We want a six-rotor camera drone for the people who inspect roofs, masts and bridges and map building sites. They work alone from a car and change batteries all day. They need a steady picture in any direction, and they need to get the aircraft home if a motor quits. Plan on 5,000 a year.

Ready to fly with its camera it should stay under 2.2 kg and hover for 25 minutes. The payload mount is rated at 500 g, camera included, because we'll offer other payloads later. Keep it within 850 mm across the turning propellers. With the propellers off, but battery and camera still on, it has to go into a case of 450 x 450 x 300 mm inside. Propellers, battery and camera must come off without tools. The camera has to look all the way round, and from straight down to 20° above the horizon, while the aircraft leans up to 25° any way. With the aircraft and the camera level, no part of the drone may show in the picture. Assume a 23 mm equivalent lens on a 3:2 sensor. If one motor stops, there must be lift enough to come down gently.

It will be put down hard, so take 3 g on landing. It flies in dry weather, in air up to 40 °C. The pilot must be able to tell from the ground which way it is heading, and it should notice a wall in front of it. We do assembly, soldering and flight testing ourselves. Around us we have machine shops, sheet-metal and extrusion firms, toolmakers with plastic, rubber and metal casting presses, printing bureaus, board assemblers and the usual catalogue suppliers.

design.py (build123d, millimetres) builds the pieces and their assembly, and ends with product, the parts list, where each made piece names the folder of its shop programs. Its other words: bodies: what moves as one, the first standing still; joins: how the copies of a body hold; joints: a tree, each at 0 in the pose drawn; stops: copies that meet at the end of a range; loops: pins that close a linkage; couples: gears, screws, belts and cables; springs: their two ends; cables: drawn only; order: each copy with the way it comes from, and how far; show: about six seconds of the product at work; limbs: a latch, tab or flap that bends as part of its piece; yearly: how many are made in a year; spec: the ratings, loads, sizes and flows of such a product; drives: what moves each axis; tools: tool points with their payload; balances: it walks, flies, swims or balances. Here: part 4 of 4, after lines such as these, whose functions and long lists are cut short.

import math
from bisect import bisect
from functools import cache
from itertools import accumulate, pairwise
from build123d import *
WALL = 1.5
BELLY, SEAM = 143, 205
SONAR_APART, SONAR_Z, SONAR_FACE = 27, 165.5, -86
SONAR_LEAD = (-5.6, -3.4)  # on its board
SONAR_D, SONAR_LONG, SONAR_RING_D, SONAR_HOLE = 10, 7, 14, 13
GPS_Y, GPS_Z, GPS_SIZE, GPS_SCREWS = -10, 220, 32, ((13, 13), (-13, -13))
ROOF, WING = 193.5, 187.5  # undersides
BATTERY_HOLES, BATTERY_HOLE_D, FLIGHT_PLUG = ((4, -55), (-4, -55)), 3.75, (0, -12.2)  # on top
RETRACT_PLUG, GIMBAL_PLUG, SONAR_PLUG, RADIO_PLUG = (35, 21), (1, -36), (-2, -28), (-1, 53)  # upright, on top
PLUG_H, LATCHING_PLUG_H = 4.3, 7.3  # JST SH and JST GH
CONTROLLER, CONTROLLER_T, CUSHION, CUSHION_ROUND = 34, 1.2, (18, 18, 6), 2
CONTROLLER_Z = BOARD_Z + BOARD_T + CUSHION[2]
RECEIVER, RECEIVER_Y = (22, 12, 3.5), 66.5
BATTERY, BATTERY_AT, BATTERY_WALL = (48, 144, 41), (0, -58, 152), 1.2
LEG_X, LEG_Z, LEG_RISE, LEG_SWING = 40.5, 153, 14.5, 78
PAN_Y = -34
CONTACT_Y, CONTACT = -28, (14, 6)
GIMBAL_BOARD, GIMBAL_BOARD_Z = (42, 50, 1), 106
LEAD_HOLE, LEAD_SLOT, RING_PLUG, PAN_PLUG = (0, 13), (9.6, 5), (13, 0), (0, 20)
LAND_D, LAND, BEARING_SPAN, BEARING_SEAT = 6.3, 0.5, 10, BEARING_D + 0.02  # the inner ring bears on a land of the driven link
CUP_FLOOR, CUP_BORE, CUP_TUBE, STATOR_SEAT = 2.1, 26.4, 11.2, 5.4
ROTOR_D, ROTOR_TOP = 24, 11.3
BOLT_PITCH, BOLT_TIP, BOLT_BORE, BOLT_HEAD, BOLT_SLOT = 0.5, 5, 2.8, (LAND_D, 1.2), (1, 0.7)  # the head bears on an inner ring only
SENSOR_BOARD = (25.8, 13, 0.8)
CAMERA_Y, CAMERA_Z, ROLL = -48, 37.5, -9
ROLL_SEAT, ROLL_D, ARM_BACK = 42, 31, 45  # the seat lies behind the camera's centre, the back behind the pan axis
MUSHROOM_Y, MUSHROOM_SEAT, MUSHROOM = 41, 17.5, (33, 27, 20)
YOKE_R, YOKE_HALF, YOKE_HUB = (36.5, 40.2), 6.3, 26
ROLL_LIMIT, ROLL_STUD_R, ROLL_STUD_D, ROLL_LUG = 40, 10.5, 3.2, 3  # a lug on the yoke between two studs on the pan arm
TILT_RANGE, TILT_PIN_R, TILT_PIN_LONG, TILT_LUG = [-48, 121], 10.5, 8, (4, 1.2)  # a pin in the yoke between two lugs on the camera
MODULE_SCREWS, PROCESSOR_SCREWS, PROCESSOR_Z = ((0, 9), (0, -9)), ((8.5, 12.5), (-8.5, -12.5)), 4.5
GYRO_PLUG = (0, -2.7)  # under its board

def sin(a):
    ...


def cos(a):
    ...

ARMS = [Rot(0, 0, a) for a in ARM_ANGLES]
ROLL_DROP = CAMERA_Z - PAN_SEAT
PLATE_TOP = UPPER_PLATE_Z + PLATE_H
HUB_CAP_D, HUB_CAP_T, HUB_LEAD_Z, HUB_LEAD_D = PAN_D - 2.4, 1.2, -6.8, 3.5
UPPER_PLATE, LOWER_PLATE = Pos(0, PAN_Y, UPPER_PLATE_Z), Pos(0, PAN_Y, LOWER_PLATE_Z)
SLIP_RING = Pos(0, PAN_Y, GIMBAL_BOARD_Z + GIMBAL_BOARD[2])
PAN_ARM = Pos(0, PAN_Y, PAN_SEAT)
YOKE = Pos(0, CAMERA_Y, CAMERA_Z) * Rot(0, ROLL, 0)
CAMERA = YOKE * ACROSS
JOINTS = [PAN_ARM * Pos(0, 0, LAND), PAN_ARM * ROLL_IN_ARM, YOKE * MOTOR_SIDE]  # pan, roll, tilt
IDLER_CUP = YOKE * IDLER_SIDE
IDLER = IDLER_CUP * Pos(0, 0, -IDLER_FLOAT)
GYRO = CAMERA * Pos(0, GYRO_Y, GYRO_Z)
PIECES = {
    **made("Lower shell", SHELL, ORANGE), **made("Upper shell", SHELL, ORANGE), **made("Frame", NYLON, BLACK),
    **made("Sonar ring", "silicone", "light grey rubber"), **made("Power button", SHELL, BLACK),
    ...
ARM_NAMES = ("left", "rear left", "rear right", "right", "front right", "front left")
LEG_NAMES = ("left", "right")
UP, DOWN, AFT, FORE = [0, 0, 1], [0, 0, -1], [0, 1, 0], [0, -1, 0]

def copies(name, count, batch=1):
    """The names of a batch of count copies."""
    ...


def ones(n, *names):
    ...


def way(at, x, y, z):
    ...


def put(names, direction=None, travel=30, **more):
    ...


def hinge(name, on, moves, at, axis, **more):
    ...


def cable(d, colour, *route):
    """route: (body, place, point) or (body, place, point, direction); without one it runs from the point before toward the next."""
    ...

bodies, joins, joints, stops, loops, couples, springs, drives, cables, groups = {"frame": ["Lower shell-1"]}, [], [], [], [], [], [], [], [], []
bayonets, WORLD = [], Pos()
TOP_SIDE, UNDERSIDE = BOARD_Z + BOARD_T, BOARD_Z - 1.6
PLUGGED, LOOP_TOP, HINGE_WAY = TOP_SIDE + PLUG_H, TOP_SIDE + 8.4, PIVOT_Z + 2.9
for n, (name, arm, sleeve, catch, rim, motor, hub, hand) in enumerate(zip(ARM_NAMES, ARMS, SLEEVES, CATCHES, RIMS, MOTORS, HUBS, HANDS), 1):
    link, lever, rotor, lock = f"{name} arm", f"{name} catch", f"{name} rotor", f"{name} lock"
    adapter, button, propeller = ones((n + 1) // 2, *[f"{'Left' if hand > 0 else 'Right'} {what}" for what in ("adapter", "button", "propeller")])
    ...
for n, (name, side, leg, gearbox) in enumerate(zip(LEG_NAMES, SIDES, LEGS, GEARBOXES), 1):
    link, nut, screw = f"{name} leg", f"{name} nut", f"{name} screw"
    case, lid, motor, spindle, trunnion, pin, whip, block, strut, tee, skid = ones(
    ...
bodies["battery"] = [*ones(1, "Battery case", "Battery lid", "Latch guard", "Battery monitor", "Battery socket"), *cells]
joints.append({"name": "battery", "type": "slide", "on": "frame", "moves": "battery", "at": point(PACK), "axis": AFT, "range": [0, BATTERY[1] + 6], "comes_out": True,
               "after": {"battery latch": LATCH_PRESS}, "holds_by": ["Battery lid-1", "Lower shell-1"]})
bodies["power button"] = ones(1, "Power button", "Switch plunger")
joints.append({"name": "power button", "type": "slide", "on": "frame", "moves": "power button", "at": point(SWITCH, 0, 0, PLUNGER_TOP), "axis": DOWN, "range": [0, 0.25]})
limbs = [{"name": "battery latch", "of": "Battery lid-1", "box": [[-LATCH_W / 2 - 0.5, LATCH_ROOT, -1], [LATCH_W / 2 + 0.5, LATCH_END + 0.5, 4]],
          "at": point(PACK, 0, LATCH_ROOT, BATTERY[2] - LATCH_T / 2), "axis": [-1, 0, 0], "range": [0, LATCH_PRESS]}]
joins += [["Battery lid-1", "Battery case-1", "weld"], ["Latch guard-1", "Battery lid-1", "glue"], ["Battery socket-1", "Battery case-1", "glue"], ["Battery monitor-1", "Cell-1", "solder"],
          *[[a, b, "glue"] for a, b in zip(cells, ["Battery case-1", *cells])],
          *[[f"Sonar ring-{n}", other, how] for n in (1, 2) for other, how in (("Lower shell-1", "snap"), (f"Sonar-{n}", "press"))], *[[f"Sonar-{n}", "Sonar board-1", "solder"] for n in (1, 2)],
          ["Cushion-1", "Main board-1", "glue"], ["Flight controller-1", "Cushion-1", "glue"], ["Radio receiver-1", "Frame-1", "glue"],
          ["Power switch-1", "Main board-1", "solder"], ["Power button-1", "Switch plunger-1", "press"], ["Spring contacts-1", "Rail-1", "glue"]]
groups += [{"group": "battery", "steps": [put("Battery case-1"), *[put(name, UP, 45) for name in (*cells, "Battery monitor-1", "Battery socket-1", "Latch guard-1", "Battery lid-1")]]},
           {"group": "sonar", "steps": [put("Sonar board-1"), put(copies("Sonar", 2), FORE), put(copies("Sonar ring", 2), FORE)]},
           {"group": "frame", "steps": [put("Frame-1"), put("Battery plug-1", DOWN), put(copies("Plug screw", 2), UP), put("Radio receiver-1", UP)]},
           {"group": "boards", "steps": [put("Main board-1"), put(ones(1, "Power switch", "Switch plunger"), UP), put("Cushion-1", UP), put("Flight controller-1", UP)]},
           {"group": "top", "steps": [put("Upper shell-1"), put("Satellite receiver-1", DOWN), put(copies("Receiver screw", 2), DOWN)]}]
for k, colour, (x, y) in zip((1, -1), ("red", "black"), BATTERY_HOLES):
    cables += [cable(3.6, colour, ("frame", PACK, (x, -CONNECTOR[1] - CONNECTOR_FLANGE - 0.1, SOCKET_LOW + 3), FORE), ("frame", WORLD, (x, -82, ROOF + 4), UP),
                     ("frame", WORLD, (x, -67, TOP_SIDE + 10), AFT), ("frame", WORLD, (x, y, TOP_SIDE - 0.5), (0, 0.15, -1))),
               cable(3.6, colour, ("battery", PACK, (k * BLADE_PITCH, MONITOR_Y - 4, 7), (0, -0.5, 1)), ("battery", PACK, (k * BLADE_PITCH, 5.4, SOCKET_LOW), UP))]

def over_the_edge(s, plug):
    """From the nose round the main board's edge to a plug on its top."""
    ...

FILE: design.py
cables += [
    cable(2, "black", ("frame", WORLD, (SONAR_LEAD[0], SONAR_FACE + SONAR_LONG + 2, SONAR_Z + 4), UP), *over_the_edge(-1, SONAR_PLUG)),
    cable(2.2, "black", ("frame", WORLD, (0, CONTACT_Y - CONTACT[1] / 2, BELLY + 2.6), (0, -1, 0.3)), ("frame", WORLD, (0, -52, BELLY + 5), FORE), ("frame", WORLD, (11, -68, 159)),
          *over_the_edge(1, GIMBAL_PLUG)),
    *[cable(0.9, colour, ("frame", WORLD, (x, RECEIVER_Y - 3, ROOF + WALL + RECEIVER[2]), UP), ("frame", WORLD, (x, RADIO_PLUG[1] + 6, LOOP_TOP + 1.5), FORE),
            ("frame", WORLD, (RADIO_PLUG[0] + x, RADIO_PLUG[1], PLUGGED), DOWN)) for x, colour in ((-1, "red"), (0, "white"), (1, "black"))],
    *[cable(0.8, "white", ("frame", WORLD, (x, FLIGHT_PLUG[1] - 2, TOP_SIDE + 1), FORE), ("frame", WORLD, (x, -22, TOP_SIDE + 4.6), UP),  # the ribbon
            ("frame", WORLD, (x, 1.5 - CONTROLLER / 2, CONTROLLER_Z + CONTROLLER_T + 1), AFT)) for x in (-3.6, -1.2, 1.2, 3.6)],
    cable(1.2, "black", ("frame", WORLD, (0, CONTROLLER / 2 - 1.5, CONTROLLER_Z + CONTROLLER_T + 1), AFT),  # its loop lets the upper shell lift 80 mm
          ("frame", WORLD, (12, 23, LOOP_TOP + 1), (1, 0, 0)), ("frame", WORLD, (36, 4, GPS_Z - 4), FORE), ("frame", WORLD, (30, -22, GPS_Z - 3), (-1, 0, 0)),
          ("frame", WORLD, (23, 0, GPS_Z - 1), AFT), ("frame", WORLD, (9, 15, GPS_Z + 0.5), (-1, 0, 0)),
          ("frame", WORLD, (0, GPS_Y + GPS_SIZE / 2, GPS_Z + 0.5), FORE))]


# Gimbal
def turning(n):
    return [*copies("Inner ring", 2, n), *ones(n, "Spacer", "Gimbal rotor", "Hollow bolt")]


def standing(n):
    return [*copies("Outer ring", 2, n), *ones(n, "Sensor board", "Gimbal stator")]


def motor_steps(n):
    """Bearings, board and motor go into a link's cup."""
    out, back = way(JOINTS[n - 1], 0, 0, 1), way(JOINTS[n - 1], 0, 0, -1)
    return [put(ones(2 * n - 1, "Outer ring", "Inner ring"), back, 12), put(f"Spacer-{n}", out), put(ones(2 * n, "Outer ring", "Inner ring"), out),
            put(f"Sensor board-{n}", out), put(ones(n, "Gimbal stator", "Gimbal rotor"), out)]


bodies["pan arm"] = [*ones(1, "Pan arm", "Hub cap", "Arm cover", "Video antenna", "Slip ring rotor", "Pan liner", "Hub liner", "Index magnet"), *copies("Arm cover screw", 2),
                     *turning(1), *standing(2)]
bodies["yoke"] = [*ones(1, "Yoke", "Roll liner", "Roll weight", "Tilt stop pin"), *copies("Tilt cap", 2), "Outer ring-7", *turning(2), *standing(3)]
bodies["camera"] = [*ones(1, "Chassis", "Camera module", "Processor", "Camera front", "Camera rear", "Glass", "Lens ring", "Idler bolt", "Idler liner", "Gyro board", "Tilt weight"),
                    "Inner ring-7", *copies("Gyro screw", 2), *copies("Module screw", 2), *copies("Processor screw", 2), *copies("Camera screw", 4), *turning(3)]
# The lens points from 20 degrees above the horizon to straight down; the rest of the travel takes up the aircraft's lean.
joints += [hinge("pan", "frame", "pan arm", PAN_ARM, (0, 0, 1)),
           hinge("roll", "pan arm", "yoke", YOKE, (0, 1, 0), range=[-ROLL_LIMIT - ROLL, ROLL_LIMIT - ROLL]),
           hinge("tilt", "yoke", "camera", YOKE, (1, 0, 0), range=TILT_RANGE)]
stops += [*[{"joint": "roll", "at": s * ROLL_LIMIT - ROLL, "between": ["Yoke-1", "Pan arm-1"]} for s in (1, -1)],
          *[{"joint": "tilt", "at": end, "between": ["Camera front-1", "Tilt stop pin-1"]} for end in TILT_RANGE]]
for n, (name, link) in enumerate((("pan", "Pan housing-1"), ("roll", "Pan arm-1"), ("tilt", "Yoke-1")), 1):
    drives.append({"joint": name, "by": ones(n, "Gimbal stator", "Gimbal rotor"), "rated": 0.012, "peak": 0.02, "speed": 300})
    joins += [*[[ring, link, "glue"] for ring in copies("Outer ring", 2, n)], [f"Sensor board-{n}", link, "glue"], [f"Gimbal stator-{n}", link, "glue"]]
dampers = copies("Damper", 4)
# The idler's outer ring slides in its seat, and is bonded where its bolt has drawn it.
joins += [["Outer ring-7", "Yoke-1", "glue"], ["Roll weight-1", "Yoke-1", "glue"], ["Tilt stop pin-1", "Roll weight-1", "press"], ["Tilt weight-1", "Camera rear-1", "glue"],
          ["Index magnet-1", "Gimbal rotor-1", "glue"], *[[f"Drop pin-{n}", damper, "press"] for n, damper in enumerate(dampers[::3], 1)],
          *[[cap, "Yoke-1", "glue"] for cap in copies("Tilt cap", 2)], ["Hub cap-1", "Pan arm-1", "glue"],
          ["Lens ring-1", "Camera front-1", "glue"], ["Slip ring-1", "Gimbal board-1", "glue"], ["Slip ring rotor-1", "Hollow bolt-1", "glue"],
          ["Contact pads-1", "Upper plate-1", "glue"], ["Upper plate-1", "Rail-1", "snap"], *[[*ones(n, "Drop pin cap", "Drop pin"), "press"] for n in (1, 2)],
          *[[f"{name} liner-1", hole, "glue"] for name, hole in (("Pan", "Hollow bolt-1"), ("Roll", "Hollow bolt-2"), ("Idler", "Idler bolt-1"), ("Hub", "Pan arm-1"))],
          *[[damper, plate, "snap"] for damper in dampers for plate in ("Upper plate-1", "Lower plate-1")]]
lens, rear, motor_side, idler_side = way(CAMERA, 0, 0, 1), way(CAMERA, 0, 0, -1), way(YOKE, 1, 0, 0), way(YOKE, -1, 0, 0)
groups += [
    {"group": "camera back", "steps": [put("Camera rear-1"), put("Tilt weight-1", lens, 40)]},
    {"group": "camera", "steps": [
        put("Chassis-1"), put("Camera module-1", lens), put(copies("Module screw", 2), rear), put("Gyro board-1", lens, 45), put(copies("Gyro screw", 2), lens, 45),
        put("Processor-1", rear), put(copies("Processor screw", 2), rear),
        put("Camera front-1", lens, 45), put("@camera back", rear, 40), put(copies("Camera screw", 4), rear, 40), put("Glass-1", lens), put("Lens ring-1", lens)]},
    {"group": "yoke", "steps": [
        put("Yoke-1"), *motor_steps(3), put(ones(7, "Outer ring", "Inner ring"), motor_side, 12), put("@camera", lens, 80),
        put("Hollow bolt-3", motor_side), put("Idler bolt-1", idler_side), put("Idler liner-1", idler_side), put("Roll weight-1", idler_side), put("Tilt stop pin-1", idler_side)]},
    {"group": "pan arm", "steps": [
        put("Pan arm-1"), *motor_steps(2), put("@yoke", FORE, 70), put("Hollow bolt-2", AFT), put("Roll liner-1", AFT), put("Hub liner-1", AFT, 40), put("Video antenna-1", DOWN)]},
    {"group": "gimbal", "steps": [
        put("Pan housing-1"), *motor_steps(1), put("@pan arm", DOWN), put("Hollow bolt-1", UP), put("Pan liner-1", UP), put("Index magnet-1", UP),
        put("Lower plate-1", UP), put(copies("Pan screw", 3), UP), put("Gimbal board-1", UP), put(ones(1, "Slip ring", "Slip ring rotor"), UP),
        put("Tilt cap-1", motor_side), put("Tilt cap-2", idler_side), put("Hub cap-1", path=[[0, 0, -2.5], [0, -40, 0]]), put("Arm cover-1", AFT), put(copies("Arm cover screw", 2), AFT),
        put("Gimbal cover-1", UP), put(copies("Cover screw", 4), UP), put(dampers, UP),
        put("Upper plate-1", UP), put(copies("Drop pin", 2), UP, 40), put(copies("Drop pin cap", 2), DOWN, 12), put("Contact pads-1", UP)]}]
PAN, ROLL_AT, TILT = JOINTS
LEAD_R, BOARD_FACE, BEYOND = CUP_BORE / 2 + 0.6, CUP_FLOOR + SENSOR_BOARD[2], ROTOR_TOP + BOLT_HEAD[1]
BAND = YOKE_R[0] - 0.9


def into_yoke(s, z=0):
    """From the roll bolt along the inside of the yoke toward a cup."""
    return [("yoke", YOKE, (s * 0.5, ROLL_SEAT - 3, z), FORE), ("yoke", YOKE, (s * 4, BAND - 0.2, z), (s, -0.1, 0)),
            *[("yoke", YOKE, (s * BAND * cos(a), BAND * sin(a), z), (s * sin(a), -cos(a), 0)) for a in (60, 36)]]


def into_camera(z):
    """Over the roll weight and through the idler bolt to the processor."""
    return [*into_yoke(-1, z), ("yoke", IDLER_CUP, (z, LEAD_R + 0.6, 7), (0, -1, 0.6)), ("yoke", IDLER_CUP, (z, 3.4, 10.6), FORE), ("camera", IDLER, (z, 0, 7.6), DOWN),
            ("camera", IDLER, (z, 0, -BOLT_TIP - 1.5), DOWN), ("camera", CAMERA, (-12.5, 3 * z, -PROCESSOR_Z - 0.6), (1, 0, -0.6))]


def down_the_arm(x):
    """From the slip ring through the pan bolt, the hub and the arm's channel."""
    return [("pan arm", SLIP_RING, (x, 0, -5), DOWN), ("pan arm", PAN_ARM, (x, 0, -4.6), DOWN), ("pan arm", PAN_ARM, (x, 5, -7.8), AFT),
            ("pan arm", PAN_ARM, (x, 17, HUB_LEAD_Z), AFT), ("pan arm", PAN_ARM, (x, 28, -15)), ("pan arm", PAN_ARM, (x, 37, -33))]


def through_roll(x, z):
    return [("pan arm", ROLL_AT, (-x, LEAD_R, BEYOND), (0, -1, 0.4)), ("pan arm", ROLL_AT, (-x, 3.5, BEYOND + 2.2), FORE), ("yoke", YOKE, (x, ROLL_SEAT + LAND + BEYOND - 1.5, z), FORE)]


cables += [
    cable(2, "black", ("frame", WORLD, (0, CONTACT_Y, PLATE_TOP - 2.4), DOWN), ("frame", LOWER_PLATE, (4, 10, 26)), ("frame", LOWER_PLATE, (*LEAD_HOLE, 19), DOWN),
          ("frame", LOWER_PLATE, (*LEAD_HOLE, 8), DOWN)),
    cable(0.9, "grey", ("frame", SLIP_RING, (3.9, 0, 8.5), (1, 0, 0)), ("frame", SLIP_RING, (9, 0, 6.5)), ("frame", SLIP_RING, (11, 0, 1), DOWN)),
    cable(0.8, "grey", ("frame", SLIP_RING, (0, LEAD_R, -GIMBAL_BOARD[2]), DOWN), ("frame", PAN, (0, LEAD_R, 6), DOWN), ("frame", PAN, (0, LEAD_R - 1.4, BOARD_FACE), (0, -1, -1))),
    cable(0.8, "grey", *down_the_arm(0)[3:], ("pan arm", ROLL_AT, (0, LEAD_R, 6), (0, -0.6, -1)), ("pan arm", ROLL_AT, (0, LEAD_R - 1.4, BOARD_FACE), (0, -1, -1))),
    cable(0.7, "grey", *down_the_arm(0.45), *through_roll(0.45, 0.4), *into_yoke(1), ("yoke", TILT, (0, LEAD_R + 0.6, 4.4), FORE), ("yoke", TILT, (0, LEAD_R - 1.6, BOARD_FACE), (0, -1, -1))),
    cable(0.7, "black", *down_the_arm(-0.45), *through_roll(-0.45, 0.4), *into_camera(0.45)),
    cable(0.7, "black", ("camera", CAMERA, (-12.5, -6, -PROCESSOR_Z - 0.6), (-1, -1, 0)), ("camera", CAMERA, (-12, -20, -PROCESSOR_Z - 2.5)),
          ("camera", GYRO, (*GYRO_PLUG, -PLUG_H), UP)),
    cable(0.6, "white", ("camera", CAMERA, (12.5, 0, 4), (1, 0, 0)), ("camera", CAMERA, (16.5, 0, 0), DOWN), ("camera", CAMERA, (12.5, 0, -PROCESSOR_Z - 0.6), (-1, 0, 0))),
    cable(0.8, "grey", ("pan arm", PAN_ARM, (0, MUSHROOM_Y, ROLL_DROP - MUSHROOM_SEAT + 3), (0, 1, 0.2)), ("pan arm", ROLL_AT, (0, -4, BEYOND + 2.1), AFT),
          ("yoke", YOKE, (0, ROLL_SEAT + LAND + BEYOND - 1.5, -0.5), FORE), *into_camera(-0.45))]

order = [
    *groups, put("Lower shell-1"), put("@sonar", path=[[0, 10, 0], [0, 0, 60]]), put("Rail-1", DOWN), put(copies("Rail screw", 4), DOWN), put("Spring contacts-1", DOWN),
    put("@frame", UP, 45), put(copies("Frame screw", 4), UP), *[put(f"@{name} leg", DOWN, 70) for name in LEG_NAMES], put(copies("Mount screw", 8), UP),
    *[put(f"@{name} arm", UP, 50) for name in ARM_NAMES], put(copies("Socket screw", 12), UP), put("@boards", UP), put(copies("Board screw", 4), UP),
    put(copies("Strain relief", len(ARMS)), in_place="poured"), put("Power button-1", UP), put("@top", UP, 45), put(copies("Shell screw", 10), DOWN, 45), put("@gimbal", FORE, 110), put("@battery", AFT, BATTERY[1] + 10), *bayonets]


def flying(step, legs, **gimbal):
    return {"move": {**{f"{name} rotor": 1080 * step for name in ARM_NAMES}, **{f"{name} leg": legs for name in LEG_NAMES}, **gimbal}, "seconds": 1.3, "steady": True}


product = {
    "name": "Folding hexacopter with gimbal camera",
    "yearly": 5000,
    "balances": True,  # it flies; on the ground it stands on its lowered legs
    "pieces": PIECES, "bodies": bodies, "joins": joins, "joints": joints, "limbs": limbs, "stops": stops, "loops": loops, "couples": couples,
    "springs": springs, "drives": drives, "cables": cables, "order": order,
    "tools": [{"on": "Rail-1", "at": [0, PAN_Y, PLATE_TOP], "payload_kg": 0.5}],  # the rail's whole rating
    "show": [{"light": True, "seconds": 0.3}, flying(1, LEG_SWING, roll=-ROLL), flying(2, 0, roll=25, tilt=-15), flying(3, 0, pan=120, roll=-15, tilt=45),
             flying(4, 0, pan=240, roll=-ROLL, tilt=90), flying(5, 0, pan=360, roll=0, tilt=0)],
    "spec": {"grams": 1990, "volts": 15.2, "watts": 190, "run_hours": 0.42,  # 1,640 g with the battery, and 350 g of gimbal camera
             "loads": [*[{"on": f"Motor base-{n}", "newtons": 9, "way": UP} for n in (1, 2)], {"joint": "left leg", "newton_metres": 2.7},  # full thrust; a landing at 3 g
                       {"on": "Foot-1", "newtons": 29, "way": way(Rot(0, -LEG_SWING, 0), 0, 0, 1)}]},  # one leg's share of it, heel first
}
